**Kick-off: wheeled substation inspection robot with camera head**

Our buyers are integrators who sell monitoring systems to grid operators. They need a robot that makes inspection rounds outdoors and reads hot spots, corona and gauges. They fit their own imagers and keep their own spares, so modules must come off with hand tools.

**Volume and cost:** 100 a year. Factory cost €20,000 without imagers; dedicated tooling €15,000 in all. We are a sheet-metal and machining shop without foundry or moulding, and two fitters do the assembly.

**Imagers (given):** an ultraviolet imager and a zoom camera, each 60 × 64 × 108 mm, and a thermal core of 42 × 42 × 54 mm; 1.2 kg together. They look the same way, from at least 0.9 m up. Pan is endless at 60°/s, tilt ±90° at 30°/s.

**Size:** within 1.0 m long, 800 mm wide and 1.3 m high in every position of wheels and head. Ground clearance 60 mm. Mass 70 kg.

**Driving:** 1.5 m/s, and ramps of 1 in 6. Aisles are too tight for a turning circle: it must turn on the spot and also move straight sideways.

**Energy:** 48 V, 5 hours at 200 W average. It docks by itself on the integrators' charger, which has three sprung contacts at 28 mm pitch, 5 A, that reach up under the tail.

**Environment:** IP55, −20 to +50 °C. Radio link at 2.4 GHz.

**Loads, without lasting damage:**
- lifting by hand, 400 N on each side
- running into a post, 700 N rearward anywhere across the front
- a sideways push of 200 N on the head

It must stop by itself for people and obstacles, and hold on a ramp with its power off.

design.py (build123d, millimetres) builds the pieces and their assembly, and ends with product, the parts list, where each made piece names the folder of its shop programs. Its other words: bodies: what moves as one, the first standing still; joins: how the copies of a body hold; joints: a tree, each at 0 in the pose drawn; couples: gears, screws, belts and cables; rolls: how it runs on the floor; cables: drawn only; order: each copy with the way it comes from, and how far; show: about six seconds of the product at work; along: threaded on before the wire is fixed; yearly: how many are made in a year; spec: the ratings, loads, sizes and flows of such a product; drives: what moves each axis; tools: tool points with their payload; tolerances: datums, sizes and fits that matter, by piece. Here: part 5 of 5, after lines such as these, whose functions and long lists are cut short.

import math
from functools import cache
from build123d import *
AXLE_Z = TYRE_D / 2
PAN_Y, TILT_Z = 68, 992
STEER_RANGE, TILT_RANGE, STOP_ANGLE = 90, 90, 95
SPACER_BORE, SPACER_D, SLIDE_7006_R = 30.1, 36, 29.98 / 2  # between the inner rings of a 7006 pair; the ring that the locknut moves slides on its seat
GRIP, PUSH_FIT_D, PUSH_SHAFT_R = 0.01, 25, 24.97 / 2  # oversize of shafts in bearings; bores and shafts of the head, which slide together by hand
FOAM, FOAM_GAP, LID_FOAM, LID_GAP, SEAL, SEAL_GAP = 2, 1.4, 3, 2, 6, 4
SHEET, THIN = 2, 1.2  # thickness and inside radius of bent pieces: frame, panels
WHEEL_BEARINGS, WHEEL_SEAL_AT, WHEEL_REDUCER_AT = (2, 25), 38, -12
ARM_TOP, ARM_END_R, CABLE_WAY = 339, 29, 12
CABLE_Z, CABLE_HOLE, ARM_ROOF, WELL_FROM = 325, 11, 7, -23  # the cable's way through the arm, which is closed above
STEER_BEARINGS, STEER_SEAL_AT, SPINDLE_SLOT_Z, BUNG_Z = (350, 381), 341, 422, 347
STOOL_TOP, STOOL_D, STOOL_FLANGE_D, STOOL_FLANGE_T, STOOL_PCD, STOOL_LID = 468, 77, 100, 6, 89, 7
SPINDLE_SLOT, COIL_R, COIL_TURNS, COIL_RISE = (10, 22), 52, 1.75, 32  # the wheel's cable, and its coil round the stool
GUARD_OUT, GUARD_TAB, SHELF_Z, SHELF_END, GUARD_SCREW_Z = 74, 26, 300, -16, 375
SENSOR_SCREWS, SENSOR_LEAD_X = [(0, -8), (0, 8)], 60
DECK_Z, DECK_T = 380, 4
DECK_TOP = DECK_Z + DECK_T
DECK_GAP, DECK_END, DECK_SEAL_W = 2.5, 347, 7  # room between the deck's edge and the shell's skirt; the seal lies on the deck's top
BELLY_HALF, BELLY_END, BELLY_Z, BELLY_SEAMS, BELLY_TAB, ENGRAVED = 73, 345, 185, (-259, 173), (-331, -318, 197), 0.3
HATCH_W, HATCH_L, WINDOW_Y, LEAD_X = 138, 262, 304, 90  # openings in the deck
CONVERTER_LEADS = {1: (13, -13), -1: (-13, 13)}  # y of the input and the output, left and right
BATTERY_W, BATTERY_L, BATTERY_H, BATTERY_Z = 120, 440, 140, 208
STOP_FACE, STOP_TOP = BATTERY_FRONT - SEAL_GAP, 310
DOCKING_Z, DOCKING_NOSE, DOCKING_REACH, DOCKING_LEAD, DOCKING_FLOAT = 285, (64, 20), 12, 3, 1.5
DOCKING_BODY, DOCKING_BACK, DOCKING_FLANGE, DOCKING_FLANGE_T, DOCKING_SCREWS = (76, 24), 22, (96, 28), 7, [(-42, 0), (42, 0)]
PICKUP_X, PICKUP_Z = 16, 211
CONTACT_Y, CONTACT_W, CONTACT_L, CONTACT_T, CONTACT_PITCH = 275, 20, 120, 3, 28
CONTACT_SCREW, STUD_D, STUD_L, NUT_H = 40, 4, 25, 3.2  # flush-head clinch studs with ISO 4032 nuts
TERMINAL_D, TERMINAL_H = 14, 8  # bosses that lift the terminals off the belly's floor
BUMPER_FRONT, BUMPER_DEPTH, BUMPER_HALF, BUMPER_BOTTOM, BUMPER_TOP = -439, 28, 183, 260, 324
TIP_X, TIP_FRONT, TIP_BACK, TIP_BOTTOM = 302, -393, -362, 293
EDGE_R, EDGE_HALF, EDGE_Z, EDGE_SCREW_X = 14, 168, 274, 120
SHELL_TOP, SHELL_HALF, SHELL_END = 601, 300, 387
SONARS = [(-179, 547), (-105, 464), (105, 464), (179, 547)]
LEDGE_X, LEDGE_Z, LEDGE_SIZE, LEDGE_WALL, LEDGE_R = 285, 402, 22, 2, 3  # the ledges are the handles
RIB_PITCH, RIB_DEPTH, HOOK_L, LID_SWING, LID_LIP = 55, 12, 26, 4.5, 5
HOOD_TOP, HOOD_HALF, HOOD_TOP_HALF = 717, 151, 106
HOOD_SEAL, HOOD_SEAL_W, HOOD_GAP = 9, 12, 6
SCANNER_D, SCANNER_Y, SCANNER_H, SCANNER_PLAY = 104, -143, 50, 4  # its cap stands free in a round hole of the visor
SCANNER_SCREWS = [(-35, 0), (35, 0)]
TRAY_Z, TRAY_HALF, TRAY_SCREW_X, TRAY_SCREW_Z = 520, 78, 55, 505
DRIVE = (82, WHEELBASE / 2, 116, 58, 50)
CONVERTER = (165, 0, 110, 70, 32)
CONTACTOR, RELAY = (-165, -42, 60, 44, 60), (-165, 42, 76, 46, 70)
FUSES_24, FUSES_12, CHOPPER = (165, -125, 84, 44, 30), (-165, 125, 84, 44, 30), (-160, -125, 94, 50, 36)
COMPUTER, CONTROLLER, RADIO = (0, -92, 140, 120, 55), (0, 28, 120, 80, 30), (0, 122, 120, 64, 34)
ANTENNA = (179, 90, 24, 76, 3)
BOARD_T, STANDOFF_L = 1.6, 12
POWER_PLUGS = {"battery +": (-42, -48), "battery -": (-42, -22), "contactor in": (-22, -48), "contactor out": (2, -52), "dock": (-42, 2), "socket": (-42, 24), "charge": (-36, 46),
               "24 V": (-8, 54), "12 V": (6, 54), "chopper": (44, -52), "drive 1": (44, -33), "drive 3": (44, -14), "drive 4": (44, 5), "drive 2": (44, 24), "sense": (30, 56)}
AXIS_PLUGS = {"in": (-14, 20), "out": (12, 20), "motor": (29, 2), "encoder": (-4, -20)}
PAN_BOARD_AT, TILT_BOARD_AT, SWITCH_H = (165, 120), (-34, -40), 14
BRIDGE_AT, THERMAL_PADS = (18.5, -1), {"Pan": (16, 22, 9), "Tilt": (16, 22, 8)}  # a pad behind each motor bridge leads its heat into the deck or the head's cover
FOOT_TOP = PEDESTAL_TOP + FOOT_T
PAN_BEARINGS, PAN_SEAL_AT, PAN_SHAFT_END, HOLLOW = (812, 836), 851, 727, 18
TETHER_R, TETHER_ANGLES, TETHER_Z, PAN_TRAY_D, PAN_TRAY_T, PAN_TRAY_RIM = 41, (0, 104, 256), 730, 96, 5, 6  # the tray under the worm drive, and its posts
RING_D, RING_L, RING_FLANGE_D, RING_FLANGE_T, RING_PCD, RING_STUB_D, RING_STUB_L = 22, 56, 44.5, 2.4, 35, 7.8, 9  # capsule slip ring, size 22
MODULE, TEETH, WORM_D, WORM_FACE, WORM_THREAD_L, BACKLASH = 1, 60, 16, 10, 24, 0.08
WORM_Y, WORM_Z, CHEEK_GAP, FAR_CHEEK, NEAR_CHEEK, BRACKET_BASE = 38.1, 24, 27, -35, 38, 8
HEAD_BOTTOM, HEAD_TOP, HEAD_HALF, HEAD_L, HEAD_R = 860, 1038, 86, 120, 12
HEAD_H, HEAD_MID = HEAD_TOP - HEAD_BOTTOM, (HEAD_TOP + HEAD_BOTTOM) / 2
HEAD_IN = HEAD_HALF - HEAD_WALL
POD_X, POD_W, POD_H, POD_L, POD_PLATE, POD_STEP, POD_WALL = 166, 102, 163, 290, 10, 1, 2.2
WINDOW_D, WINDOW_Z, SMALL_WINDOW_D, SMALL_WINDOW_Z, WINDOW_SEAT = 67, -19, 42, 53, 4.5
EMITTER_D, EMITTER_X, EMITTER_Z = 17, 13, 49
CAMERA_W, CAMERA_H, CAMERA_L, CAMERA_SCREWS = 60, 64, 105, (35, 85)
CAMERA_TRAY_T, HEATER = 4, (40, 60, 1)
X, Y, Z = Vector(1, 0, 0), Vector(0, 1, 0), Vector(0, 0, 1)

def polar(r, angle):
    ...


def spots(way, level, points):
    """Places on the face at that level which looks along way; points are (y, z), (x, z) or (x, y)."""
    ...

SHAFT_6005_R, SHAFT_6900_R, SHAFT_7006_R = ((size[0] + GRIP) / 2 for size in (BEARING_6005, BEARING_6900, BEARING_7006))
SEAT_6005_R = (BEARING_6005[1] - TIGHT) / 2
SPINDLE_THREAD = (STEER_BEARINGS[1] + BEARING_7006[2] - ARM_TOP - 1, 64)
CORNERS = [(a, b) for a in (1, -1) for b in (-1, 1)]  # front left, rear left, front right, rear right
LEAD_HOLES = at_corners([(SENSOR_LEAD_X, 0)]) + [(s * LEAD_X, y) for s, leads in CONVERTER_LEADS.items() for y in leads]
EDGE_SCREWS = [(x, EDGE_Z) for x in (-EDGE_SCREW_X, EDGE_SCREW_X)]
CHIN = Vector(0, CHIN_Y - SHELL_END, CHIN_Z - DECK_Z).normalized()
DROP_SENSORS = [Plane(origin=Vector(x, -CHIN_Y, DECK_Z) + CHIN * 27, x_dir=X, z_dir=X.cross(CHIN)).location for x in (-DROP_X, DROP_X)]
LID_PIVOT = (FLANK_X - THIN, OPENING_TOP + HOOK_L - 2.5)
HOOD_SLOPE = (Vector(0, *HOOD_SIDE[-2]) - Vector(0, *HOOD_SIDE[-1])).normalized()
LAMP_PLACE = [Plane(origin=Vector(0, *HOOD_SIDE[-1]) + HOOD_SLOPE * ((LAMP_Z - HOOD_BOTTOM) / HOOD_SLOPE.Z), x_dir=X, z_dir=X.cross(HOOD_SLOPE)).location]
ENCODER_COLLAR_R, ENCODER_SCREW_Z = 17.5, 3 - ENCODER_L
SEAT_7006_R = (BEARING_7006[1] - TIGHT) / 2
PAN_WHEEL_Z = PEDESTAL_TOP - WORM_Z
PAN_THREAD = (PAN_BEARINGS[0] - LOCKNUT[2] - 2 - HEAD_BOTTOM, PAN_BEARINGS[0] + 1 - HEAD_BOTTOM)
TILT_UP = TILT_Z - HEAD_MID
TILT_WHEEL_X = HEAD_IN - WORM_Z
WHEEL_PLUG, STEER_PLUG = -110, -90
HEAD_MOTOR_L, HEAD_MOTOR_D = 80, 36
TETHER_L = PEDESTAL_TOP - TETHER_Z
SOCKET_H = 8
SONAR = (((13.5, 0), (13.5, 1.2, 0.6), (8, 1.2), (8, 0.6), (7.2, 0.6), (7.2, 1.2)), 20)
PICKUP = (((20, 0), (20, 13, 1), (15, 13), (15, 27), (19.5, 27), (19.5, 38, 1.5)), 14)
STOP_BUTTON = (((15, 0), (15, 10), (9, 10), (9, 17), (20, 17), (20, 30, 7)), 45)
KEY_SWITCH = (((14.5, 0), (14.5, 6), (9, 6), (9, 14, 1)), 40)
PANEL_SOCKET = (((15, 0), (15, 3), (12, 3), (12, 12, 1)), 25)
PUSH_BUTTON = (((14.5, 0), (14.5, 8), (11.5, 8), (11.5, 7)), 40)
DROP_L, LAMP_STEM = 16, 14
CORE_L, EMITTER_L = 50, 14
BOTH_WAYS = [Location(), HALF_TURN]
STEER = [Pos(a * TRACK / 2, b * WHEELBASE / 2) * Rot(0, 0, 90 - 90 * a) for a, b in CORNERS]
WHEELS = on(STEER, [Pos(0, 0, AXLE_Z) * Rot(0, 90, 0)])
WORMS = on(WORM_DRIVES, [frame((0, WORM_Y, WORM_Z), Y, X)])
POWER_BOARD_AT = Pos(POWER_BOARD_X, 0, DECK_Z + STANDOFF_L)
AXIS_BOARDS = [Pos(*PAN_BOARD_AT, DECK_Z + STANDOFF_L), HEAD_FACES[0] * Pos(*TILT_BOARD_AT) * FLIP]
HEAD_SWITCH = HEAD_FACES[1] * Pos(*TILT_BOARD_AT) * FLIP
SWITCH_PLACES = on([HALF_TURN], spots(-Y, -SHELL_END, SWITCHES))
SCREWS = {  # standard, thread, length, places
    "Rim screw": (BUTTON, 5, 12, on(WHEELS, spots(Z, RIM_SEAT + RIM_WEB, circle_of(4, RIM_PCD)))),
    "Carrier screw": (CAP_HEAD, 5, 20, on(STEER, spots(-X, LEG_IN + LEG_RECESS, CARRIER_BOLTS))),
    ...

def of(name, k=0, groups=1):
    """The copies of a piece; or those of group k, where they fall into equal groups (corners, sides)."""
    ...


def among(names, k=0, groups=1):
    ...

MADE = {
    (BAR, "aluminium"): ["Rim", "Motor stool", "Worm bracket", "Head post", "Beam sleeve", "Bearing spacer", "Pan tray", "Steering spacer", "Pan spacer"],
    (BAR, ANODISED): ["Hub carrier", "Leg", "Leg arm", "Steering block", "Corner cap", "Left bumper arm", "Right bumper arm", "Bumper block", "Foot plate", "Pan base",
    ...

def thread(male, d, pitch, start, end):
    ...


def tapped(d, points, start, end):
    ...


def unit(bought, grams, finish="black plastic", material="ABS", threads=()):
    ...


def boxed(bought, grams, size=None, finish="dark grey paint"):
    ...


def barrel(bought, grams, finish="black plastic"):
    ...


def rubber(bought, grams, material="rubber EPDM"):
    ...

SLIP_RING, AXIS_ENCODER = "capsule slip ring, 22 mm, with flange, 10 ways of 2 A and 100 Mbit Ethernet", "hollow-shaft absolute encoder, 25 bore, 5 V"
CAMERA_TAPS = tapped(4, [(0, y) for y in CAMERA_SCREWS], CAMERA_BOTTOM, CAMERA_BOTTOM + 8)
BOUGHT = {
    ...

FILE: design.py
    "Deck seal": rubber(f"self-adhesive hollow profile of soft EPDM sponge, {DECK_SEAL_W} x {SEAL}, 60 N a metre at 30 %, butt-bonded", 35, "foam"),
    "Hood gasket": rubber(f"self-adhesive hollow profile of soft EPDM sponge, {HOOD_SEAL_W} x {HOOD_SEAL}, 60 N a metre at 30 %, butt-bonded", 50, "foam"),
    "Window liner": rubber("self-adhesive edge trim of EPDM for a wall of 2.5", 5),
    "Tolerance ring": {**unit("tolerance ring 25 x 10, light series, slips at 18 N m", 2, "stainless steel", "stainless spring steel 301"), "flexible": True},
    "Worm shim": unit("shims DIN 988 16 x 22, about 1, chosen for no end play", 1.4, "steel", "steel"),
    "Tilt shim": unit("shims DIN 988 25 x 35, about 1, chosen for no end play", 3.7, "steel", "steel"),
    "Ring nut": unit("panel nut M22 x 1.5, polyamide", 2, material="PA6", threads=[thread(False, 22, 1.5, (0, 0, 0), (0, 0, 4))]),
    "Tether post": unit(f"hexagon spacer M4 x {TETHER_L}, male-female", 8, "aluminium", "aluminium", [thread(True, 4, 0.7, (0, 0, 0), (0, 0, 8)), *tapped(4, [(0, 0)], -TETHER_L, 10 - TETHER_L)]),
    "Steering angle sensor": unit("absolute magnetic encoder, on-axis, 5 V, IP67", 15, material="aluminium", threads=tapped(3, SENSOR_SCREWS, 0, 6)),
    "Slip ring rotor": unit(SLIP_RING, 10), "Slip ring stator": unit(SLIP_RING, 40),
    **{f"{axis} encoder rotor": unit(AXIS_ENCODER, 20, "aluminium", "aluminium", [thread(False, 3, 0.5, (0, -ENCODER_COLLAR_R, ENCODER_SCREW_Z), (0, -12.5, ENCODER_SCREW_Z))]) for axis in ("Pan", "Tilt")},
    **{f"{axis} encoder stator": unit(AXIS_ENCODER, 45, material="aluminium") for axis in ("Pan", "Tilt")},
    "Battery": unit("self-heating lithium battery pack 48 V 24 Ah, 50 A and 100 A for 5 s, with handle, management board, CAN, enable input, 60 A fuse, separate charge port with 10 A fuse, and blind-mate contacts", 8300, "#2a4a7a plastic"),
    "Battery socket": unit(f"blind-mate drawer connector, 2 x 75 A, 2 x 15 A and 6 signal ways, floating {DOCKING_FLOAT} mm each way", 90, material="PA6-GF30", threads=tapped(4, DOCKING_SCREWS, 0, -DOCKING_FLANGE_T)),
    "Servo drive": boxed("two-channel servo drive 48 V, 2 x 15 A, CAN, 24 V logic, two-channel safe torque off, brake output with its own 24 V supply, and a release input that feeds the brake through a diode", 330),
    "Brake chopper": boxed("brake chopper with resistor and fuse, 56 V, 50 W and 1.5 kW for 1 s", 200),
    **{f"{volts} V fuse block": unit("blade fuse block, 6 ways, with return bus and cover", 70) for volts in (24, 12)},
    "Ethernet switch": unit("five-port Ethernet switch board 12 V 2 W, with 12 V in each port's plug", 35, "green plastic", "FR4"),
    **{f"{axis} thermal pad": unit("soft thermal gap pad {} x {} x {}, 5 W/m K, self-adhesive".format(*size), 10, "light grey plastic", "silicone") for axis, size in THERMAL_PADS.items()},
    "Pod heater": unit("self-adhesive heater foil 12 V 5 W with thermostat, against dew and frost", 4, "#b0601e plastic", "silicone"),
    "24 V converter": boxed("isolated DC-DC converter 48 V to 24 V, 200 W, IP67", 380, CONVERTER),
    "12 V converter": boxed("isolated DC-DC converter 48 V to 12 V, 100 W, IP67", 300, CONVERTER),
    "Contactor": unit("DC contactor 48 V 100 A with pre-charge, coil 24 V with suppressor", 230),
    "Safety relay": unit("configurable two-channel safety relay 24 V for stop button, safety edge and scanner field, with reset and muting inputs and six contacts of 6 A, delayed or at once", 180, "#d8b400 plastic"),
    "Computer": boxed("fanless computer 12 V 25 W", 850, COMPUTER), "Motion controller": boxed("motion controller 24 V 5 W, with CAN, inertial unit and sensor inputs", 220, CONTROLLER),
    "Radio bridge": boxed("2.4 GHz radio bridge with two antenna sockets and Ethernet switch, 12 V 8 W", 230, RADIO, "light grey plastic"),
    "Antenna": unit("flat adhesive antenna 2.4 GHz, with coaxial lead", 10),
    "Laser scanner": unit("laser scanner 12 V 8 W, Ethernet, two switched field outputs, with its base seal", 600, "#141414 plastic", "aluminium", tapped(4, SCANNER_SCREWS, 0, 9)),
    "Head lamp": barrel("LED lamp 24 V 5 W, IP67", 90, "white plastic"), "Sound pickup": barrel("outdoor microphone 12 V, M22", 50),
    "Ultrasonic sensor": barrel("ultrasonic sensor 12 V, M22, IP67", 20, "#303030 plastic"), "Drop sensor": unit("infrared drop sensor 12 V with window", 15, "#262626 plastic"),
    "Emergency stop button": barrel("emergency stop button, 22 mm, latching, two break contacts", 50, "red plastic"),
    "Main switch": barrel("key switch, 22 mm, for the battery's enable input", 45), "Charging socket": barrel("charging socket 48 V 20 A, M22, with cap", 30),
    "Reset button": barrel("push button, 22 mm, one make contact", 30, "#1e4fa0 plastic"), "Brake release button": barrel("push button, 22 mm, one changeover contact 24 V 3 A, break before make", 30),
    "Recovery socket": barrel("three-pole socket 24 V 5 A, M22, with blank cap", 30), "Vent plug": barrel("membrane vent M22, IP67", 8),
    "Safety edge": unit("pressure-sensitive safety edge, EPDM, on its rail", 130, "black rubber", "aluminium", [thread(False, 4, 0.7, (0, 0, x), (0, -8, x)) for x, _ in EDGE_SCREWS]),
    "Ultraviolet imager": unit("solar-blind ultraviolet imager 12 V 8 W", 650, material="aluminium", threads=CAMERA_TAPS),
    "Zoom camera": unit("HD zoom camera 12 V 5 W", 380, material="aluminium", threads=CAMERA_TAPS), "Thermal core": unit("thermal imaging core 12 V 2 W", 140, material="aluminium"),
    "Fill lamp": unit("LED fill lamp 12 V 2 W", 12, "#f2e600 plastic"),
    "Silica window": unit("fused silica window with solar-blind filter, 66.6 x 3", 23, "#3a3a3a plastic", "glass"), "Glass window": unit("coated glass window, 66.6 x 3", 26, "#3a3a3a plastic", "glass"),
    "Germanium window": unit("germanium window, 41.6 x 3", 22, "white plastic", "glass"),
}
BRIGHT = ("Pan base screw", "Guard screw", "Insulator screw")
pieces = {name: {"folder": name.lower().replace(" ", "_"), "material": material, "finish": finish} for (material, finish), names in MADE.items() for name in names}
pieces["Spindle"]["threads"] = [thread(True, 30, 1.5, (0, 0, SPINDLE_THREAD[0]), (0, 0, SPINDLE_THREAD[1]))]
pieces["Pan shaft"]["threads"] = [thread(True, 30, 1.5, (0, 0, PAN_THREAD[0]), (0, 0, PAN_THREAD[1]))]
pieces.update(BOUGHT)
pieces.update({name: {"bought": f"{standard} M{d}x{length}", **({"finish": "stainless steel"} if name in BRIGHT else {"finish": "#262626 zinc flake", "material": "steel"})}
               for name, (standard, d, length, _) in SCREWS.items()})


def seats(size, r, levels):
    return {"features": [{"at": [0, r, z + 3], "size": size} for z in levels]}


def pair_seats(tight, sliding):
    return {"features": seats("js6", SHAFT_7006_R, [tight])["features"] + seats("js6", SLIDE_7006_R, [sliding])["features"]}


# Bearing seats; on the sizes as drawn, these bands come to about k6 on the shafts (f6 on the tilt shaft and under the locknuts' rings) and N7 in the bores
tolerances = {
    "Axle": seats("js6", SHAFT_6005_R, WHEEL_BEARINGS[:1]), "Hub carrier": seats("JS7", SEAT_6005_R, WHEEL_BEARINGS),
    "Spindle": pair_seats(*(z - ARM_TOP for z in STEER_BEARINGS)), "Steering block": seats("JS7", SEAT_7006_R, STEER_BEARINGS),
    "Pan shaft": pair_seats(*(z - HEAD_BOTTOM for z in PAN_BEARINGS[::-1])), "Pan base": seats("JS7", SEAT_7006_R, [z - FOOT_TOP for z in PAN_BEARINGS]),
    "Tilt shaft": seats("js6", PUSH_SHAFT_R, [-HEAD_HALF, HEAD_HALF]), "Tilt sleeve": seats("JS7", SEAT_6005_R, [0]),
    # the tilt drive's seat, from the face that carries the sleeve
    "Head housing": {"datums": [[HEAD_HALF, -WORM_Y, TILT_UP]], "features": [{"at": [HEAD_IN, -WORM_Y, TILT_UP], "place": 0.03}]}}

# ---------------------------------------------------------------- Bodies, joints and drives

WHERE = ["front left", "rear left", "front right", "rear right"]
ON_WHEEL = ["Tyre", "Rim", "Hub cap", "Cap O-ring", "Axle", "Wheel bearing inner ring", "Bearing spacer", "Axle circlip", "Wheel gearmotor output", "Rim screw"]
ON_LEG = ["Leg", "Leg arm", "Leg cover", "Leg dowel", "Motor tube", "Tube end", "Hub carrier", "Wheel bearing outer ring", "Axle seal", "Wheel gearmotor", "Steering stop pin",
          "Steering magnet", "Spindle", "Cable bung", "Steering bearing inner ring", "Steering spacer", "Spindle locknut", "Steering gearmotor output", "Carrier screw", "Wheel motor screw", "Leg screw",
          "Leg cover screw", "Spindle screw", "Leg band", "Slot grommet"]
ON_WORM = ["Worm", "Worm bearing inner ring", "Head gearmotor shaft", "Worm set screw"]
ON_HEAD = ["Pan shaft", "Pan bearing inner ring", "Pan spacer", "Pan locknut", "Pan circlip", "Slip ring rotor", "Drive bush", "Head housing", "Head cover", "Head gasket", "Tilt sleeve", "Tilt seal", "Tilt bearing outer ring",
           "Tilt encoder stator", "Tilt bracket screw", "Housing screw", "Sleeve screw", "Encoder screw", "Head cover screw", "Head side screw", "Pan encoder rotor", "Pan encoder set screw", "Ethernet switch", "Tilt thermal pad"]
ON_PODS = ["Tilt shaft", "Tilt shim", "Tilt hub", "Hub O-ring", "Tilt bearing inner ring", "Tilt encoder rotor", "Tilt stop pin", "Pod tube", "Pod gasket", "Left pod front", "Right pod front", "Pod back",
           "Camera tray", "Ultraviolet imager", "Zoom camera", "Thermal core", "Fill lamp", "Silica window", "Glass window", "Germanium window", "Hub set screw", "Hub screw", "Encoder set screw",
           "Pod front screw", "Pod back screw", "Camera tray screw", "Camera screw", "Core screw", "Hub dowel", "Pod heater"]
bodies = {"chassis": ["Deck-1"]}
for k, where in enumerate(WHERE):
    bodies[f"{where} leg"], bodies[f"{where} wheel"] = among(ON_LEG, k, 4), among(ON_WHEEL, k, 4)
bodies["head"] = [*among(ON_HEAD), *among(["Worm wheel", "Tolerance ring"], 0, 2), *of("Board screw", 1, 2), *of("Blanking plug")[:4],
                  *among(["Worm bracket", "Head gearmotor", "Worm bearing outer ring", "Worm shim", "Head motor screw", "Axis board"], 1, 2)]
bodies["pods"] = among(ON_PODS) + among(["Worm wheel", "Tolerance ring"], 1, 2)
bodies["pan worm"], bodies["tilt worm"] = among(ON_WORM, 0, 2), among(ON_WORM, 1, 2)


def hinge(name, parent, child, at, axis, limit=None):
    return {"name": name, "type": "hinge", "on": parent, "moves": child, "at": [round(c, 3) for c in at], "axis": list(axis), **({"range": [-limit, limit]} if limit else {})}


joints, drives = [], []
for k, where in enumerate(WHERE):
    joints += [hinge(f"{where} steering", "chassis", f"{where} leg", STEER[k].position + Z * ARM_TOP, Z, STEER_RANGE), hinge(f"{where} wheel", f"{where} leg", f"{where} wheel", WHEELS[k].position, X)]
    drives += [{"joint": f"{where} steering", "by": among(["Steering gearmotor", "Steering gearmotor output"], k, 4), "rated": 20, "peak": 50, "speed": 180},
               {"joint": f"{where} wheel", "by": among(["Wheel gearmotor", "Wheel gearmotor output"], k, 4), "rated": 14, "peak": 40, "speed": 677, "brake": True}]
joints += [hinge("pan", "chassis", "head", (0, PAN_Y, HEAD_BOTTOM), Z), hinge("tilt", "head", "pods", (0, PAN_Y, TILT_Z), X, TILT_RANGE),
           hinge("pan worm", "chassis", "pan worm", WORMS[0].position, -Y), hinge("tilt worm", "head", "tilt worm", WORMS[1].position, Z)]
drives += [{"joint": name, "by": among(["Head gearmotor", "Head gearmotor shaft"], k, 2), "rated": 6, "peak": 10, "speed": speed} for k, (name, speed) in enumerate((("pan", 60), ("tilt", 30)))]
couples = [{"follows": f"{name} worm", "drive": name, "ratio": way * TEETH, "between": among(["Worm", "Worm wheel"], k, 2)} for k, (name, way) in enumerate((("pan", -1), ("tilt", 1)))]


def joined(kind, name, hosts):
    """Each copy of name with its host; the copies fall into as many equal groups as there are hosts."""
    return [[copy, host, kind] for k, host in enumerate(hosts) for copy in of(name, k, len(hosts))]


SADDLE, SIDE_WALLS, CHEEKS = ["Shell saddle-1"], ["Left side wall-1", "Right side wall-1"], ["Left pedestal cheek-1", "Right pedestal cheek-1"]
BELLY_SIDES = ["Left belly side-1", "Right belly side-1"]
joins = [join for kind, name, hosts in [
    # TIG; the seams that show are ground flush
    ("weld", "Motor tube", of("Leg cover")), ("weld", "Tube end", of("Motor tube")), ("weld", "Guard cheek", of("Steering guard")), ("weld", "Lid rib", of("Flank lid")),
    ("weld", "Battery rail", BELLY_SIDES), *[("weld", name, [side]) for name in ("Belly floor", "Battery stop", "Belly rim") for side in BELLY_SIDES], ("weld", "Belly rim", ["Belly floor-1"]),
    ("weld", "Left side wall", SADDLE), ("weld", "Right side wall", SADDLE), *[("weld", "Shell sill", [host]) for host in SADDLE + SIDE_WALLS], ("weld", "Coaming", SADDLE),
    ("weld", "Side ledge", SIDE_WALLS), ("weld", "Ledge boss", of("Side ledge")), ("weld", "Hood cheek", ["Hood-1"]), ("weld", "Bumper back", ["Bumper bar-1"]),
    *[("weld", "Visor bulkhead", [host]) for host in ("Pedestal-1", "Pedestal front-1", *CHEEKS)],
    ("weld", "Left pedestal cheek", ["Pedestal-1"]), ("weld", "Right pedestal cheek", ["Pedestal-1"]), *[("weld", "Pedestal front", [cheek]) for cheek in CHEEKS],
    # bearings, seals and pins
    ("press", "Wheel bearing inner ring", of("Axle")), ("press", "Wheel bearing outer ring", of("Hub carrier")), ("press", "Axle seal", of("Hub carrier")),
    ("press", "Steering bearing outer ring", of("Steering block")), ("press", "Spindle seal", of("Steering block")),
    ("press", "Pan bearing outer ring", ["Pan base-1"]), ("press", "Pan seal", ["Pan base-1"]),
    ("press", "Worm bearing inner ring", of("Worm")), ("press", "Worm bearing outer ring", of("Worm bracket")),
    ("press", "Tilt bearing outer ring", of("Tilt sleeve")), ("press", "Tilt seal", of("Tilt sleeve")),
    ("press", "Leg dowel", of("Leg")), ("press", "Steering stop pin", of("Leg arm")), ("press", "Tilt stop pin", of("Tilt hub")), ("press", "Hub dowel", of("Tilt hub")),
    ("press", "Tolerance ring", ["Pan shaft-1", "Tilt shaft-1"]), ("press", "Tolerance ring", of("Worm wheel")),  # sprung waves, which slip under overload
    # rubber that is stretched, squeezed or buttoned into its place, and not pressed
    ("press", "Tyre", of("Rim")), ("press", "Cap O-ring", of("Hub cap")), ("press", "Cap O-ring", of("Rim")), ("press", "Hub O-ring", ["Tilt shaft-1"]),
    ("press", "Cable bung", of("Spindle")), ("press", "Grommet", ["Deck-1"] * len(LEAD_HOLES) + ["Bumper neck-1", "Belly floor-1"]),
    ("press", "Slot grommet", of("Spindle")), ("press", "Drain valve", ["Belly floor-1"]), ("press", "Blanking plug", ["Head housing-1"] * 4 + ["Pedestal front-1"]),
    ("press", "Drive bush", ["Pan shaft-1"]), ("press", "Drive bush", ["Slip ring rotor-1"]),
    # clinched: their serrated heads, which sink into the sheet, aren't drawn
    ("press", "Deck clinch nut", ["Deck-1"]), ("press", "Belly clinch nut", ["Belly floor-1"]), ("press", "Door standoff", ["Belly floor-1"]), ("press", "Strip stud", of("Charging strip")),
    ("press", "Tray clinch nut", ["Electronics tray-1"]), ("press", "Girder nut", of("Mast wall")), ("press", "Board standoff", ["Deck-1"]), ("press", "Rim clinch nut", ["Belly rim-1"]),
    ("press", "Cap nut", SADDLE), ("press", "Sill standoff", ["Shell sill-1"]), ("press", "Pedestal nut", ["Pedestal-1"]), ("press", "Lid standoff", SIDE_WALLS),
    # bearing retainer of medium strength, so that no force of fitting passes through the balls
    ("glue", "Tilt bearing inner ring", ["Tilt shaft-1"]),
    # self-adhesive
    ("glue", "Battery pad", ["Battery stop-1", "Battery door-1"]), ("glue", "Door gasket", ["Battery door-1"]), ("glue", "Lid gasket", of("Flank lid")), ("glue", "Deck seal", ["Deck-1"]),
    ("glue", "Antenna", ["Top panel-1"]), ("glue", "Hood gasket", ["Top panel-1"]), ("glue", "Pedestal gasket", ["Hood-1"]), ("glue", "Window liner", of("Motor stool")),
    ("glue", "Head gasket", ["Head housing-1"]), ("glue", "Pod gasket", of("Pod tube")), ("glue", "Pod heater", of("Pod tube")),
    ("glue", "Pan thermal pad", ["Axis board-1"]), ("glue", "Tilt thermal pad", ["Axis board-2"]),
    # elastic polyurethane; under the panels it is a bed of 1 mm that takes up their growth in the sun, and isn't drawn
    ("glue", "Nose panel", SADDLE), ("glue", "Top panel", SADDLE), ("glue", "Drop sensor", SADDLE), ("glue", "Steering magnet", of("Leg arm")), ("glue", "Leg band", of("Leg")),
    # silicone
    ("glue", "Silica window", ["Left pod front-1"]), ("glue", "Germanium window", ["Left pod front-1"]), ("glue", "Glass window", ["Right pod front-1"]), ("glue", "Fill lamp", ["Right pod front-1"]),
    # liquid gasket between screwed faces, as under the charging strips and their insulator: it only seals, and parts again
    *[("glue", name, ["Deck-1"]) for name in ("Belly rim", "Steering block")], ("glue", "Pedestal", ["Foot plate-1"]),
    ("glue", "Pan base", ["Foot plate-1"]), ("glue", "Head housing", ["Pan shaft-1"]), ("glue", "Tilt sleeve", ["Head housing-1"]), ("glue", "Tilt hub", of("Pod tube")),
] for join in joined(kind, name, hosts)]
# of each 7006 pair only the ring at the shaft's flange is pressed; the locknut clamps the other
joins += [[ring, shaft, "press"] for ring, shaft in [*zip(of("Steering bearing inner ring")[::2], of("Spindle")), ("Pan bearing inner ring-2", "Pan shaft-1")]]

# ---------------------------------------------------------------- Order of assembly


def put(copies, way=None, travel=60):
    copies = [copies] if isinstance(copies, str) else copies
    return {"put": copies} if way is None else {"put": copies, "from": [round(c, 4) + 0.0 for c in way], "travel": travel}


def group(name, steps, way, travel):
    return [{"group": name, "steps": steps}, put(f"@{name}", way, travel)]


def bearing(joint, number):
    return [f"{joint} bearing {ring} ring-{number}" for ring in ("inner", "outer")]

def corner_steps(k):
    def own(*names):
        return among(names, k, 4)
    out, where = X * CORNERS[k][0], WHERE[k]
    across = Z.cross(out)
    carrier = [put(own("Hub carrier")), put(bearing("Wheel", 2 * k + 1), -out, 70), put(own("Bearing spacer"), out, 40), put(bearing("Wheel", 2 * k + 2), out, 30),
               put(own("Axle seal"), out, 15), put(own("Axle"), out, 60), put(own("Axle circlip"), -out, 60)]
    arm = [put(own("Leg arm")), put(own("Steering stop pin"), Z, 25), put(own("Steering magnet"), -Z, 10), *group(f"{where} spindle", [put(own("Spindle")), put(own("Cable bung"), -Z, 30)], Z, 20),
           put(own("Spindle screw"), -Z, 45)]
    # the ram bears on the upper inner ring, so the block is pressed on through the spacer, and not through the balls; so is the pan shaft
    block = [put(own("Steering block")), put(bearing("Steering", 2 * k + 1), -Z, 30), put(own("Steering spacer"), Z, 40), put(bearing("Steering", 2 * k + 2), Z, 20), put(own("Spindle seal"), -Z, 15)]
    stool = [put(own("Steering gearmotor", "Steering gearmotor output")), put(own("Motor stool"), -Z, 45), put(own("Steering motor screw"), -Z, 110)]
    return [
        put(own("Leg")), put(own("Leg band"), out, 25), put(own("Leg dowel"), Z, 20), *group(f"{where} carrier", carrier, out, 30), put(own("Carrier screw"), -out, 45),
        put(own("Wheel gearmotor", "Wheel gearmotor output"), -out, 110), put(own("Wheel motor screw"), out, 80),
        *group(f"{where} arm", arm, Z, 20), put(own("Leg screw"), Z, 45),
        *group(f"{where} motor cover", [put(own("Leg cover")), put(own("Motor tube"), -out, 20), put(own("Tube end"), -out, 20)], -out, 120), put(own("Leg cover screw"), -out, 20),
        *group(f"{where} block", block, Z, 130), put(own("Spindle locknut"), Z, 75), put(own("Slot grommet"), -out, 15),
        *group(f"{where} steering drive", stool, Z, 90), put(own("Stool screw"), Z, 250), {"put": own("Window liner"), "in_place": "wound"},
        *group(f"{where} guard", [put(own("Steering guard")), put(own("Guard cheek"), across, 15), put(own("Steering angle sensor"), Z, 20), put(own("Sensor screw"), -Z, 15)], out, 190),
        put(own("Guard screw")[:2], -across, 15), put(own("Guard screw")[2:], across, 15),
        *group(f"{where} rim", [put(own("Rim")), put(own("Tyre"), out, 90)], out, 100), put(own("Rim screw"), out, 25),
        *group(f"{where} cap", [put(own("Hub cap")), put(own("Cap O-ring"), -out, 10)], out, 20)]


def nose_steps(k):
    def own(*names):
        return among(names, k, 2)
    out = Y * (2 * k - 1)
    chin = Vector(0, (1 - 2 * k) * X.cross(CHIN).Y, X.cross(CHIN).Z)
    switches = [put(among(["Charging socket", "Emergency stop button", "Main switch", "Brake release button", "Vent plug", "Reset button", "Recovery socket"]), out, 60), put(of("Ring nut")[8:-2], -out, 60)] if k else []
    return [put(own("Nose panel"), out + Z, 15), put(own("Ultrasonic sensor"), out, 30), put(of("Ring nut")[4 * k:4 * k + 4], -out, 30), put(own("Drop sensor"), chin, 25), *switches]


def lid_steps(k):
    """It comes down behind the ledge with its foot held out, goes in and up under the opening's edge, and swings shut."""
    out, name = X * (1 - 2 * k), f"flank lid {k + 1}"
    steps = [put(of("Flank lid", k, 2)), put(of("Lid rib", k, 2), -out, 30), put(of("Lid gasket", k, 2), -out, 30)]
    swing = {"at": list(out * LID_PIVOT[0] + Z * LID_PIVOT[1]), "axis": list(out.cross(Z)), "angle": LID_SWING}
    return [{"group": name, "steps": steps}, {"put": [f"@{name}"], "turn": swing, "path": [[0, 0, -HOOK_L - 1], list(out * 10), [0, 0, 260]]}, put(of("Lid screw", k, 2), out, 15)]


def worm_drive_steps(k):
    def own(*names):
        return among(names, k, 2)
    along, off = (-Y, -Z) if k == 0 else (-Z, -X)
    worm = [put(own("Worm")), put(bearing("Worm", 2 * k + 1), -along, 15), put(bearing("Worm", 2 * k + 2), along, 15)]
    return [put(own("Worm bracket")), *group(f"worm {k + 1}", worm, along, 80), put(own("Worm shim"), along, 10),
            put(own("Head gearmotor", "Head gearmotor shaft"), along, 30), put(own("Head motor screw"), along, 20), put(own("Worm set screw"), off, 25)]


def mast_wall_steps(k):
    inward = X * (2 * k - 1)
    return [put(of("Mast wall", k, 2)), put(of("Girder nut", 2 * k, 4), inward, 10), put(of("Girder nut", 2 * k + 1, 4), -inward, 10)]


def sleeve_steps(k):
    out = X * (1 - 2 * k)
    encoder = [put(among(["Tilt encoder rotor", "Tilt encoder stator"]), -out, 20), put(of("Encoder screw"), -out, 25)] if k else []
    return [put(of("Tilt sleeve", k, 2)), put(bearing("Tilt", k + 1), -out, 20), put(of("Tilt seal", k, 2), out, 15), *encoder]


def axis_board_steps(k, way):
    return group(f"axis board {k + 1}", [put(of("Axis board", k, 2)), put(("Pan thermal pad-1", "Tilt thermal pad-1")[k], -way, 10)], way, 20)


def cover_steps(k):
    out = Y * (2 * k - 1)
    cover = [put(of("Head cover", k, 2)), *([put("Ethernet switch-1", -out, 15)] if k else axis_board_steps(1, -out)), put(of("Board screw", 2 + k, 4), -out, 25)]
    return [put(of("Head gasket", k, 2), out, 10), *group(f"head cover {k + 1}", cover, out, 30), put(among(["Head cover screw", "Head side screw"], k, 2), out, 25)]


def pod_steps(k):
    def own(*names):
        return among(names, k, 2)
    out, side = X * (1 - 2 * k), ("Left", "Right")[k]
    optics = [[put(among(["Silica window", "Germanium window"]), -Y, 15), put("Thermal core-1", Y, 15), put(of("Core screw"), Y, 15)],
              [put("Glass window-1", -Y, 15), put(of("Fill lamp"), Y, 20)]][k]
    tray = [put(own("Camera tray")), put(("Ultraviolet imager-1", "Zoom camera-1")[k], Z, 20), put(own("Camera screw"), -Z, 15)]
    front = [put(f"{side} pod front-1"), *optics, *group(f"{side} camera", tray, Y, 15), put(own("Camera tray screw"), Y, 15)]
    hub = [put(own("Tilt hub")), put(own("Tilt stop pin", "Hub dowel"), out, 25)]
    return [put(own("Pod tube")), *group(f"{side} hub", hub, -out, 15), put(own("Hub screw"), -out, 20), {"put": own("Pod heater"), "path": [[0, 0, 10], [0, -110, 0]]},
            put(own("Pod gasket")[k], -Y, 10), *group(f"{side} optics", front, -Y, 125), put(own("Pod front screw"), -Y, 25), put(own("Pod gasket")[1 - k], Y, 10)]


contact_steps = [
    put("Contact insulator-1"), *[step for k in range(3) for step in group(f"strip {k + 1}", [put(of("Charging strip", k, 3)), put(of("Strip stud", k, 3), -Z, 30)], -Z, 30)],
    put(of("Terminal nut")[:6], Z, 15), put(of("Terminal nut")[6:], Z, 15)]
belly_steps = [
    put("Belly floor-1"), put(of("Belly clinch nut")[:4], Z, 10), put(of("Belly clinch nut")[4:], Y, 10), put(of("Door standoff"), -Y, 10),
    put(BELLY_SIDES[0], X, 30), put(BELLY_SIDES[1], -X, 30), put(of("Battery rail"), Z, 200), put("Battery stop-1", Z, 150),
    *group("belly rim", [put("Belly rim-1"), put(of("Rim clinch nut"), -Z, 10)], Z, 20), put(of("Drain valve"), Z, 12),
    *group("charging contacts", contact_steps, -Z, 30), put(of("Insulator screw"), -Z, 20), put("Sound pickup-1", -Y, 25), put(of("Ring nut")[-1], Y, 25),
    {"put": ["Battery socket-1"], "path": [[0, -30, 0], [0, 0, 120]]}, put(of("Battery socket screw"), Y, 15), put("Battery pad-1", Y, 10), put("Neck floor-1", -Y, 20), put(of("Neck floor screw"), -Y, 15), put(of("Grommet")[-1], Y, 10)]
bumper_steps = [
    put("Bumper bar-1"), put("Bumper back-1", Y, 15), put("Safety edge-1", -Y, 15), put(of("Safety edge screw"), Y, 40), put("Bumper block-1", -X, 130), put("Bumper block-2", X, 130),
    put("Bumper neck-1", Y, 20), put(of("Grommet")[-2], Y, 10), put(of("Bumper block screw"), Y, 20),
    put("Left bumper arm-1", X, 45), put("Right bumper arm-1", -X, 45), put(of("Bumper arm screw", 0, 2), Z, 20), put(of("Bumper arm screw", 1, 2), -Z, 20)]
door_steps = [put("Battery door-1"), put("Door gasket-1", -Y, 20), put("Battery pad-2", -Y, 20)]
tray_steps = [
    put("Electronics tray-1"), put(of("Tray clinch nut", 0, 2), -Y, 10), put(of("Tray clinch nut", 1, 2), Y, 10),
    put(among(["Computer", "Motion controller", "Radio bridge"]), Z, 20), put(of("Tray unit screw"), -Z, 15)]
mast_top_steps = [put("Mast plate-1"), put(of("Mast girder"), -Z, 15), put(of("Head post"), Z, 15), put(of("Post screw"), -Z, 25)]
shell_steps = [
    put(SADDLE), put(of("Cap nut"), -Z, 230), put("Coaming-1", Z, 45), put("Coaming-2", Z, 45), put("Shell sill-1", X, 2 * SHELL_HALF + 10),
    put(SIDE_WALLS[0], X, 70), put(SIDE_WALLS[1], -X, 70), put("Side ledge-1", X, 40), put("Side ledge-2", -X, 40), put(of("Ledge boss"), -Z, 15),
    put(of("Lid standoff", 0, 2), -X, 15), put(of("Lid standoff", 1, 2), X, 15),
    put(of("Sill standoff"), Z, 15), *nose_steps(0), *nose_steps(1), put("Top panel-1", Z, 25), put(of("Antenna"), -Z, 230)]
hood_steps = [
    put("Hood-1"), put("Hood cheek-1", X, 20), put("Hood cheek-2", -X, 20), put("Head lamp-1", X.cross(HOOD_SLOPE), 25), put(of("Ring nut")[-2], HOOD_SLOPE.cross(X), 20),
    put("Laser scanner-1", Z, 15), put(of("Scanner screw"), -Z, 20)]
pan_base_steps = [
    put("Pan base-1"), put(bearing("Pan", 1), -Z, 20), put("Pan spacer-1", Z, 40), put(bearing("Pan", 2), Z, 30), put("Pan seal-1", Z, 15), put("Pan shaft-1", Z, 140), put("Pan locknut-1", -Z, 90)]
pan_tray_steps = [put("Pan tray-1"), put(among(["Pan encoder rotor", "Pan encoder stator"]), Z, 15), put(of("Pan encoder screw"), Z, 30)]
pan_steps = [
    put("Pedestal-1"), put("Visor bulkhead-1", -Z, 70), put("Pedestal front-1", -Z, 20), put(CHEEKS[0], X, 50), put(CHEEKS[1], -X, 50), put(of("Pedestal nut"), -Z, 100),
    put("Foot plate-1", Z, 15), put(of("Pedestal screw"), Z, 25),
    *group("pan bearing", pan_base_steps, Z, 100), put(of("Pan base washer"), Z, 30), put(of("Pan base screw"), Z, 50), put("Tolerance ring-1", -Z, 80), put("Worm wheel-1", -Z, 80),
    put("Pan circlip-1", -Z, 50),
    {"group": "pan drive", "steps": worm_drive_steps(0)}, {"put": ["@pan drive"], "path": [[-5, 0, 0], [0, 0, -4], [-3, 0, 0], [0, 0, -96]]}, put(of("Pan bracket screw"), -Z, 90),
    put(of("Tether post"), -Z, 100), put("Drive bush-1", -Z, 20), *group("pan tray", pan_tray_steps, -Z, 45), put(of("Tether screw"), -Z, 30),
    put("Pan encoder set screw-1", -Y, 25), put(of("Blanking plug")[-1], -Y, 15), put(among(["Slip ring rotor", "Slip ring stator"]), -Z, 25), put(of("Slip ring screw"), -Z, 70)]
tilt_steps = [
    put("Head housing-1", Z, 20), put(of("Housing screw"), Z, 25), put(of("Blanking plug")[:4], Z, 15), *group("right sleeve", sleeve_steps(1), -X, 35), put(of("Sleeve screw", 1, 2), -X, 20),
    *group("tilt shaft", [put("Tilt shaft-1"), put("Tolerance ring-2", X, 70), put("Worm wheel-2", X, 70), put("Tilt shim-1", -X, 60)], X, 210),
    *group("left sleeve", sleeve_steps(0), X, 45), put(of("Sleeve screw", 0, 2), X, 20), put("Encoder set screw-1", Y, 20),
    put("Hub O-ring-1", X, 20), put("Hub O-ring-2", -X, 20),
    *group("tilt drive", worm_drive_steps(1), -Y, 60), put(of("Tilt bracket screw"), X, 20)]
order = [
    put("Deck-1"), put(of("Deck clinch nut") + of("Board standoff"), -Z, 20), put(of("Grommet")[:-2], Z, 10), {"put": ["Deck seal-1"], "in_place": "wound"},
    *group("bumper", bumper_steps, -Z, 20), put(of("Neck screw"), -Z, 20), *group("belly", belly_steps, -Z, 140), put(of("Belly screw"), -Z, 20), put(of("Bar screw"), -Z, 20),
    put(among(["24 V converter", "12 V converter"]), -Z, 20), put(of("Converter screw"), Z, 20), put(of("Side box"), -Z, 60), put(of("Side box screw"), -Z, 20),
    put(of("Cross beam"), Z, 20), put(of("Beam sleeve"), Z, 40), put(of("Belly bolt"), Z, 55),
    *[step for k, where in enumerate(WHERE) for step in (*group(f"{where} corner", corner_steps(k), -Z, 250), put(among(["Block screw", "Beam screw"], k, 4), Z, 55))],
    put(of("Battery strap"), Z, 50), put(of("Strap screw"), Z, 20),
    put(among(["Servo drive", "Contactor", "Safety relay", "24 V fuse block", "12 V fuse block", "Brake chopper"]), Z, 40), put(of("Deck unit screw"), Z, 20),
    put("Power board-1", Z, 20), *axis_board_steps(0, Z), put(of("Board screw", 0, 2), Z, 15),
    *[step for k in range(2) for step in group(f"mast wall {k + 1}", mast_wall_steps(k), Z, 60)], put(of("Mast foot screw"), Z, 20),
    *group("tray", tray_steps, Z, 220), put(of("Tray screw", 0, 2), Y, 15), put(of("Tray screw", 1, 2), -Y, 15),
    *group("mast top", mast_top_steps, Z, 20), put(of("Mast plate screw"), -Z, 15), put(of("Girder screw", 0, 2), X, 15), put(of("Girder screw", 1, 2), -X, 15),
    *group("shell", shell_steps, Z, 440),
    *[step for bolt, washer in zip(of("Shell screw"), of("Shell washer")) for step in group(f"{bolt} with its washer", [put(bolt), put(washer, Z, 15)], -Z, 20)],
    *[{"put": of("Lifting tie", k, 2), "path": [[0, 0, -20], list(X * (90 - 180 * k))]} for k in range(2)], put(of("Tie screw"), -Z, 20),
    put(of("Cap gasket"), Z, 30), put(of("Corner cap"), Z, 30), put(of("Cap screw"), Z, 45),
    put("Hood gasket-1", Z, 220), *group("hood", hood_steps, Z, 220), put(of("Hood screw"), Z, 15),
    put("Pedestal gasket-1", Z, 100), *group("pan unit", pan_steps, Z, 170), put(of("Foot plate screw"), Z, 30), *tilt_steps,
    *group("left pod", pod_steps(0), X, 30), *group("right pod", pod_steps(1), -X, 30),
    put(of("Hub set screw")[::2], Z, 30), put("Hub set screw-2", Y, 30), put("Hub set screw-4", -Y, 30),
    # the leads are drawn through the tilt shaft and plugged, and only then are pods and head closed
    put(of("Pod back"), Y, 10), put(of("Pod back screw"), Y, 25), *cover_steps(0), *cover_steps(1),
    put("Battery-1", Y, BATTERY_L + 20), *group("door", door_steps, Y, 30), put(of("Door screw"), Y, 20), *lid_steps(0), *lid_steps(1)]

# ---------------------------------------------------------------- Cables
# 48 V, 60 A fuse in the pack, 37 A and 97 A for 3 s: battery > blind-mate socket > 10 mm2 leads on M5 terminals > power board. The key switch closes the battery's enable
#   input, and with it off nothing is fed. The dock's strips and the socket charge at 5 A through the board's diodes into the pack's own charge port, which has a 10 A
#   fuse in the pack; both its poles are kept apart from the main ones. In frost the pack first warms its cells from the charger. It reports by CAN, and the robot
#   doesn't drive while it is being charged.
# 48 V drives, 30 A and 90 A peak: power board > contactor > five 25 A fuses and XT60 plugs > 2.5 mm2 leads > servo drives and brake chopper. Each drive feeds its corner:
#   wheel motor (5 A, 15 A peak) with encoder and brake, steering motor (2.5 A, 7.5 A peak) with encoder, and the 5 V steering angle sensor. The chopper takes the
#   energy of braking (90 J a stop) when the pack is cold, full or cut off.
#   CAN runs from the battery through drives 2, 4, 3, 1, the motion controller, the pan board and the slip ring to the tilt board.
# 24 V, 8.3 A: converter > fuse block > safety relay and contactor coil (2 A fuse); motion controller and lamp (2 A); the drives' logic (2 A, beside CAN);
#   a contact of the safety relay > rest contact of the brake release button > the wheels' brakes (3 A, also for the recovery socket's third pole; 4 x 0.3 A);
#   a contact of the safety relay > pan board (3 A; motor 1.7 A, 2.6 A peak, and encoders); another > slip ring > tilt board (the same).
# 12 V, 8.3 A: converter > fuse block > computer and microphone (4 A fuse); radio bridge and scanner (3 A); motion controller's chains of ultrasonic and drop sensors (1 A);
#   slip ring > Ethernet switch in the head > imagers, thermal core, fill lamps and pod heaters (4 A).
# Slip ring: two ways for each pole of 24 V and of 12 V, two for CAN, and Ethernet. Ethernet runs from the radio bridge's switch to computer, scanner and slip ring, and from
#   the head's switch to each of the three imagers. The two antennas stick under the top panel.
# Stop: the safety relay's contacts open the contactor, both torque-off channels of every drive, the supply of the wheels' spring brakes and the feeds of pan and tilt,
#   with no software in between; the brakes close, and the worms hold. Torque off, brake supply and brake release run in a cable of their own through drives 2, 4, 3, 1.
#   The safety edge opens them at once. The button and the scanner's stop field first have the controller ramp down at 0.3 g, and open them after 0.6 s.
#   After the button, the reset button must be pressed. After the edge, the controller may mute it while it only backs off at a creep.
# Speed: 1.5 m/s only ahead, and while the scanner's warning field (1.2 m before the bumper) and the ultrasonic sensors are clear; the stop field reaches 0.7 m, for a stop
#   of 0.53 m. Otherwise the robot creeps at 0.2 m/s, from which the brakes stop it within 9.5 mm of the edge's 14 mm.
# Recovery: while the brake release button is held, it takes the brakes off the relay and lays them on the recovery socket, past the drives' electronics. Any 24 V
#   hand pack in that socket then lifts them, with the battery flat or out; a bridging plug takes the robot's own 24 V. With the socket empty a stuck button shuts them.
# Plugs, and the ties that hold the harness to deck and mast, aren't drawn

BEND = 3.2  # radius, in diameters
LANE_X = 112  # leads rise here between the mast and the coaming


def cable(d, *route):
    """A cable round the corners of a route; a body's name stands before the points that it carries."""
    body, corners = "chassis", []
    for item in route:
        if isinstance(item, str):
            body = item
        else:
            corners.append((body, Vector(item)))
    ways = [(b - a).normalized() for (_, a), (_, b) in zip(corners, corners[1:])]
    through = [(*corners[0], ways[0])]
    for (body, at), before, after in zip(corners[1:], ways, ways[1:]):
        back = BEND * d * math.tan(math.radians(before.get_angle(after)) / 2)
        through += [(body, at - before * back, before), (body, at + after * back, after)]
    through.append((*corners[-1], ways[-1]))
    return {"d": d, "finish": "black rubber", "through": [[body, [round(c, 2) for c in at], [round(c, 3) for c in way]] for body, at, way in through]}


def within(place, *route):
    return [item if isinstance(item, str) else (place * Pos(*item)).position for item in route]


def rise(port, z):
    return [port, (*port[:2], z)]


def fall(port, z):
    return rise(port, z)[::-1]


def bridge(d, start, end, z, *via):
    """From one upright socket to another, at the height z."""
    return cable(d, *rise(start, z), *[(x, y, z) for x, y in via], *fall(end, z))


def inboard(start, lane, z):
    """From a socket on the deck, under the coaming, and up inside it to the height z; lane is its y there."""
    x = math.copysign(LANE_X, start[0])
    return [*rise(start, 510), (x, lane, 550), (x, lane, z)]


def to_tray(d, start, lane, end, z):
    return cable(d, *inboard(start, lane, z), *fall(end, z))


def port(size, x, dy=0):
    level = TRAY_Z if size in (COMPUTER, CONTROLLER, RADIO) else DECK_TOP
    return size[0] + x, size[1] + dy, level + size[4] + SOCKET_H


def drive_port(k, x, dy=0):
    return CORNERS[k][0] * x, CORNERS[k][1] * (DRIVE[1] + dy), port(DRIVE, 0)[2]


def power_port(name, dy=0):
    return tuple(within(POWER_BOARD_AT, (POWER_PLUGS[name][0], POWER_PLUGS[name][1] + dy, BOARD_T))[0])


def axis_port(k, name, stand):
    return within(AXIS_BOARDS[k], (*AXIS_PLUGS[name], BOARD_T), (*AXIS_PLUGS[name], BOARD_T + stand))


def converter_lead(side, k, z):
    """From the terminals of the left (24 V) or right (12 V) converter, up through the deck."""
    face, y = CONVERTER[0] - CONVERTER[2] / 2 - 6, CONVERTER_LEADS[side][k]
    return [(side * face, y, DECK_Z - 20), (side * LEAD_X, y, DECK_Z - 20), (side * LEAD_X, y, z)]


def corner_cables(k):
    """The wheel's cable leaves the spindle in a loose coil round the stool, which winds from 45 to 60 in radius as the leg steers.
    The coil is preformed, and tied at its end."""
    socket, plug, steps = port(DRIVE, 0)[2], WHEEL_REDUCER_AT + WHEEL_PLUG, round(8 * COIL_TURNS)
    coil = [(*polar(COIL_R, 180 + 45 * i), SPINDLE_SLOT_Z + COIL_RISE * i / 8) for i in range(steps + 1)]
    wheel = [f"{WHERE[k]} leg", (plug, 0, AXLE_Z + 39.5), (-60, 0, AXLE_Z + 39.5), (-60, 0, CABLE_Z), (0, 0, CABLE_Z), (0, 0, SPINDLE_SLOT_Z), *coil[:steps // 2],
             "chassis", *coil[steps // 2:], (-70, COIL_R, 490), *fall((-110, 0, socket), 490)]
    steering = [(-43, 0, STOOL_TOP - STEER_PLUG + 10), *fall((-124, 0, socket), STOOL_TOP - STEER_PLUG + 10)]
    sensor = [(12, 0, SHELF_Z + 6), (SENSOR_LEAD_X, 0, SHELF_Z + 6), *[(x, y, DECK_TOP + 14) for x, y in ((SENSOR_LEAD_X, 0), (32, 46), (-22, 46), (-46, 16), (-75, 16))],
              (-75, 16, socket + 14), *fall((-94, 0, socket), socket + 14)]
    return [cable(d, *within(STEER[k], *route)) for d, route in ((6, wheel), (6, steering), (3, sensor))]


def sensor_chain(k):
    """The sensors of one end, each plugged to the next."""
    def plug(place, length, x):
        return within(BOTH_WAYS[k] * place, (x, 0, -length), (x, 0, -length - 22))
    sonars, drops = [(at, SONAR[1]) for at in spots(-Y, -SHELL_END, SONARS)], [(at, DROP_L) for at in DROP_SENSORS]
    chain, s = [sonars[0], drops[0], sonars[1], sonars[2], drops[1], sonars[3]], 2 * k - 1
    feed = cable(3, *plug(*chain[0], -4), (s * 50, s * 310, 565), (s * 50, s * 260, 565), (s * 50, s * 200, 606 + 6 * k), *fall(port(CONTROLLER, s * 50), 606 + 6 * k))
    return [feed, *[cable(3, *plug(*a, 4), *plug(*b, -4)[::-1]) for a, b in zip(chain, chain[1:])]]


def switch_port(x, stand):
    return within(HEAD_SWITCH, (x, 0, SWITCH_H), (x, 0, SWITCH_H + stand))


def imager_lead(socket, lane, s, aside, *end):
    """From the head's switch in a loop that has slack for the whole tilt, and through the shaft into the left or the right pod."""
    return cable(3.5, "head", *switch_port(socket, 16), (lane, PAN_Y - 30, 915), (lane, PAN_Y - 30, 948),
                 "pods", (lane, PAN_Y, 956), (lane, PAN_Y, TILT_Z + aside), *[(s * POD_X + x, y, TILT_Z + z) for x, y, z in end])


def pod_cables():
    front = PAN_Y - POD_L / 2 + POD_PLATE
    back, loop = front + CAMERA_L, front + CAMERA_L + 14
    leads = [imager_lead(-2, 14, 1, -2, (0, PAN_Y, -2), (0, back, -2)), imager_lead(14, -8, -1, 0, (0, PAN_Y, 0), (0, back, 0)),
             imager_lead(6, 7, 1, 2, (12, PAN_Y, 2), (12, PAN_Y, SMALL_WINDOW_Z), (12, front + CORE_L, SMALL_WINDOW_Z))]
    lamps = [(-POD_X + x, front + EMITTER_L, EMITTER_Z) for x in (-EMITTER_X, EMITTER_X)]
    heaters = [(s * POD_X + 10, front + 1.5 * HEATER[1], 6 - POD_H / 2) for s in (1, -1)]
    return leads + [cable(3, "pods", (x, back, TILT_Z - 8), (x, loop, TILT_Z - 8), (x, loop, TILT_Z + z), (x, y, TILT_Z + z)) for x, y, z in lamps + heaters]


def battery_port(x):
    return x, STOP_FACE - SHEET - DOCKING_BACK + 8, DOCKING_Z + DOCKING_BODY[1] / 2


def rear_port(k, size, x=0):
    return within(SWITCH_PLACES[k], (x, 0, -size[1]), (x, 0, -size[1] - 24))


def to_slip_ring(d, start, lane, x, y):
    """From a socket on the deck, with a hand's length to spare; it is unplugged there before the head is lifted."""
    return cable(d, *inboard(start, lane, 602), *fall((x, PAN_Y + y, RING_BOTTOM), 625))


RING_BOTTOM, RING_TOP = TETHER_Z - PAN_TRAY_T - RING_L, TETHER_Z - PAN_TRAY_T + RING_STUB_L
TERMINAL = (CONTACT_Y - CONTACT_SCREW - 3.5, BELLY_Z + TERMINAL_H + NUT_H)
PAN_PLUGS = {name: tuple(axis_port(0, name, 0)[0]) for name in AXIS_PLUGS}
cables = [
    # 48 V and charging
    bridge(7, battery_port(10), power_port("battery +"), 452), bridge(7, battery_port(-10), power_port("battery -"), 452, (-10, -60)),
    bridge(7, power_port("contactor in"), port(CONTACTOR, 22), 484), bridge(7, power_port("contactor out"), port(CONTACTOR, 10), 484, (-100, -75)),
    bridge(6, power_port("chopper"), port(CHOPPER, 20), 467),
    bridge(6, power_port("drive 1"), drive_port(0, 80), 474, (120, -100)), bridge(6, power_port("drive 2"), drive_port(1, 80), 470, (120, 120)),
    bridge(6, power_port("drive 3"), drive_port(2, 80), 481, (180, -95), (-120, -110)), bridge(6, power_port("drive 4"), drive_port(3, 80), 494, (100, 100), (-120, 100)),
    cable(4, *converter_lead(1, 0, 425), *fall(power_port("24 V"), 425)), cable(4, *converter_lead(-1, 0, 456), (-60, 80, 456), *fall(power_port("12 V"), 456)),
    *[cable(4, *[(k * CONTACT_PITCH, *p) for p in (TERMINAL, (3 - HATCH_L / 2, TERMINAL[1]), (3 - HATCH_L / 2, z), (min(end[1], 12), z))], *fall(end, z))
      for k, z, end in ((-1, 425, power_port("dock", -3.6)), (0, 437, power_port("sense", -4)), (1, 431, power_port("dock", 3.6)))],
    cable(6, *rear_port(0, PANEL_SOCKET), (18, 270, 470), (18, 110, 470), *fall(power_port("socket"), 470)), bridge(5, power_port("charge"), battery_port(34), 442, (50, 0)),
    cable(3, *rear_port(2, KEY_SWITCH), (-28, 270, 450), (-28, 100, 450), *fall(battery_port(-21), 450)), to_tray(3, power_port("sense", 2), 55, port(CONTROLLER, 42), 580),
    # 24 V and 12 V
    cable(4, *converter_lead(1, 1, 440), *fall(port(FUSES_24, -30), 440)), cable(4, *converter_lead(-1, 1, 440), *fall(port(FUSES_12, 30), 440)),
    to_tray(4, port(FUSES_24, -18), -20, port(CONTROLLER, 34), 586), bridge(6, port(FUSES_24, -6), port(RELAY, 29), 492, (40, -80)), bridge(4, port(FUSES_24, 6), drive_port(0, 64), 462),
    to_tray(4, port(FUSES_12, 18), 132, port(RADIO, -46, 4), 580), to_tray(4, port(FUSES_12, 6), 105, port(CONTROLLER, -42), 576), to_tray(4, port(FUSES_12, -6), 90, port(COMPUTER, -56), 597),
    to_slip_ring(4, port(FUSES_12, -18), 142, -5, 4),
    # stop circuit
    cable(4, *rear_port(1, STOP_BUTTON), (0, 270, 478), (0, 125, 478), (-120, 100, 478), *fall(port(RELAY, -28), 478)),
    cable(3, *rear_port(5, PUSH_BUTTON), (-45, 270, 472), (-45, 125, 472), (-120, 90, 474), *fall(port(RELAY, -20), 474)),
    cable(3, (0, BUMPER_FRONT, EDGE_Z), (0, -WINDOW_Y, EDGE_Z), (0, -WINDOW_Y, 474), (0, -70, 474), (-115, -70, 474), *fall(port(RELAY, -2), 474)),
    cable(3, *inboard(port(RELAY, -7, -5), 10, 610), *fall((-8, SCANNER_Y, HOOD_TOP), 650)),
    bridge(3, port(RELAY, -12), port(CONTACTOR, -12), 476), to_tray(3, port(RELAY, 6), 52, port(CONTROLLER, -34), 586),
    bridge(4, port(RELAY, 21), PAN_PLUGS["in"], 486), to_slip_ring(4, port(RELAY, 13), 65, -5, -4),
    # torque off, brakes and their release
    bridge(4, port(RELAY, 17, 5), drive_port(3, 64), 486), cable(4, *rear_port(3, PUSH_BUTTON, -5), (9, 280, 479), (9, 110, 479), *fall(port(RELAY, 25, 5), 479)),
    cable(4, *rear_port(3, PUSH_BUTTON), (64, 280, 462), *fall(drive_port(1, 64), 462)),
    cable(4, *rear_port(6, PANEL_SOCKET, 4), *rear_port(3, PUSH_BUTTON, 5)[::-1]),
    cable(4, *rear_port(6, PANEL_SOCKET, -4), (140, 290, 510), (140, -100, 510), *fall(port(FUSES_24, 18), 510)),
    bridge(4, drive_port(1, 43, 5), drive_port(3, 43, 5), 460), bridge(4, drive_port(3, 56, -5), drive_port(2, 56, -5), 460), bridge(4, drive_port(2, 43, 5), drive_port(0, 43, 5), 460),
    # CAN, Ethernet and antennas
    bridge(4, port(CONTROLLER, 26), drive_port(0, 50), 600, (50, -60)), bridge(4, drive_port(0, 36), drive_port(2, 36), 458),
    bridge(4, drive_port(2, 50), drive_port(3, 50), 460), bridge(4, drive_port(3, 36), drive_port(1, 36), 458), bridge(3, drive_port(1, 50), battery_port(-34), 460, (45, 120)),
    bridge(4, port(CONTROLLER, -24), port(COMPUTER, -24), 600), bridge(5, port(COMPUTER, 12), port(RADIO, 24), 618),
    bridge(5, (0, SCANNER_Y, HOOD_TOP), port(RADIO, 40), 640), bridge(5, (5, PAN_Y - 4, RING_BOTTOM), port(RADIO, 8), 610),
    *[cable(3, *rise((s * ANTENNA[0], RADIO[1], SHELL_TOP - ANTENNA[4]), 568), (s * 125, RADIO[1], 568), (s * 100, RADIO[1], 586), *fall(port(RADIO, s * 52), 586)) for s in (1, -1)],
    # sensors and lamp
    *[item for k in range(4) for item in corner_cables(k)], *sensor_chain(0), *sensor_chain(1),
    cable(3, (PICKUP_X, PICKUP[1] - BELLY_END, PICKUP_Z), (PICKUP_X, -WINDOW_Y, PICKUP_Z), (PICKUP_X, -WINDOW_Y, 520), (0, -240, 600), *fall(port(COMPUTER, 0), 600)),
    cable(4, *within(LAMP_PLACE[0], (0, 0, -LAMP_STEM), (0, 0, -40)), *fall(port(CONTROLLER, -14), 638)),
    # pan
    to_tray(3, PAN_PLUGS["in"], 133, port(CONTROLLER, -4), 592), to_slip_ring(3, PAN_PLUGS["out"], 142, 5, 4),
    cable(3, *inboard(PAN_PLUGS["encoder"], 85, 596), (30, PAN_Y - 52, 640), (30, PAN_Y - 52, TETHER_Z + 10), (12, PAN_Y - 21, TETHER_Z + 10)),
    cable(4, *inboard(PAN_PLUGS["motor"], 105, 600), *fall((-WORM_Y, PAN_Y - 100, PAN_WHEEL_Z - HEAD_MOTOR_D / 2), 650)),
    # tilt and pods
    cable(4, "head", *rise((0, PAN_Y - 2.5, RING_TOP), 889), *axis_port(1, "in", 22)[::-1]), cable(5, "head", *rise((0, PAN_Y + 2.5, RING_TOP), 900), *switch_port(24, 20)[::-1]),
    cable(4, "head", *axis_port(1, "motor", 21), (TILT_WHEEL_X - HEAD_MOTOR_D / 2, PAN_Y - WORM_Y, 907)),
    cable(3, "head", *axis_port(1, "encoder", 22), *fall((7 - HEAD_IN, PAN_Y, TILT_Z - 24), 929)), *pod_cables()]

product = {
    "name": "Wheeled substation inspection robot",
    "yearly": 100,
    "pieces": pieces, "bodies": bodies, "joins": joins, "joints": joints, "couples": couples, "drives": drives,
    "tools": [{"on": "Left pod front-1", "at": [POD_X, PAN_Y - POD_L / 2, TILT_Z + WINDOW_Z], "payload_kg": 0}],  # the imagers are drawn, and nothing else is carried
    "rolls": {"along": [0, -1, 0], "wheels": [[f"{where} wheel", f"Tyre-{k + 1}"] for k, where in enumerate(WHERE)]},
    "cables": cables, "order": order, "tolerances": tolerances,
    "show": [
        {"move": {"roll": 500}, "seconds": 1.5},
        {"move": {"pan": 60, "tilt": -35}, "seconds": 1.2},
        {"light": True, "seconds": 0.4},
        {"move": {"pan": -130, "tilt": 25}, "seconds": 1.6},
        {"move": {f"{where} steering": 90 for where in WHERE}, "seconds": 0.9},
        {"move": {"pan": 0, "tilt": 0, **{f"{where} steering": 0 for where in WHERE}}, "seconds": 1.2}],
    "spec": {"grams": 70000, "volts": 48, "watts": 200, "run_hours": 5, "ip": 55, "use": "vehicle, outdoor", "celsius": [-20, 50],
             "hot": {"Battery-1": 45, **{copy: 60 for copy in of("Pod heater")}},  # where the heaters' thermostats cut out
             "loads": [  # lifted by its ledges, run into a post with the bumper's middle or its tip, and pushed on the head
                 {"on": "Side ledge-1", "newtons": 400, "way": [0, 0, 1], "at": [LEDGE_X, 0, LEDGE_Z - LEDGE_SIZE / 2]},
                 {"on": "Bumper bar-1", "newtons": 700, "way": [0, 1, 0], "at": [0, BUMPER_FRONT, BUMPER_BOTTOM + 5]},
                 {"on": "Left bumper arm-1", "newtons": 700, "way": [0, 1, 0], "at": [TIP_X, TIP_FRONT, (TIP_BOTTOM + BUMPER_TOP) / 2]},
                 {"on": "Head housing-1", "newtons": 200, "way": [-1, 0, 0], "at": [HEAD_HALF, PAN_Y, HEAD_MID - 10]}]},
}
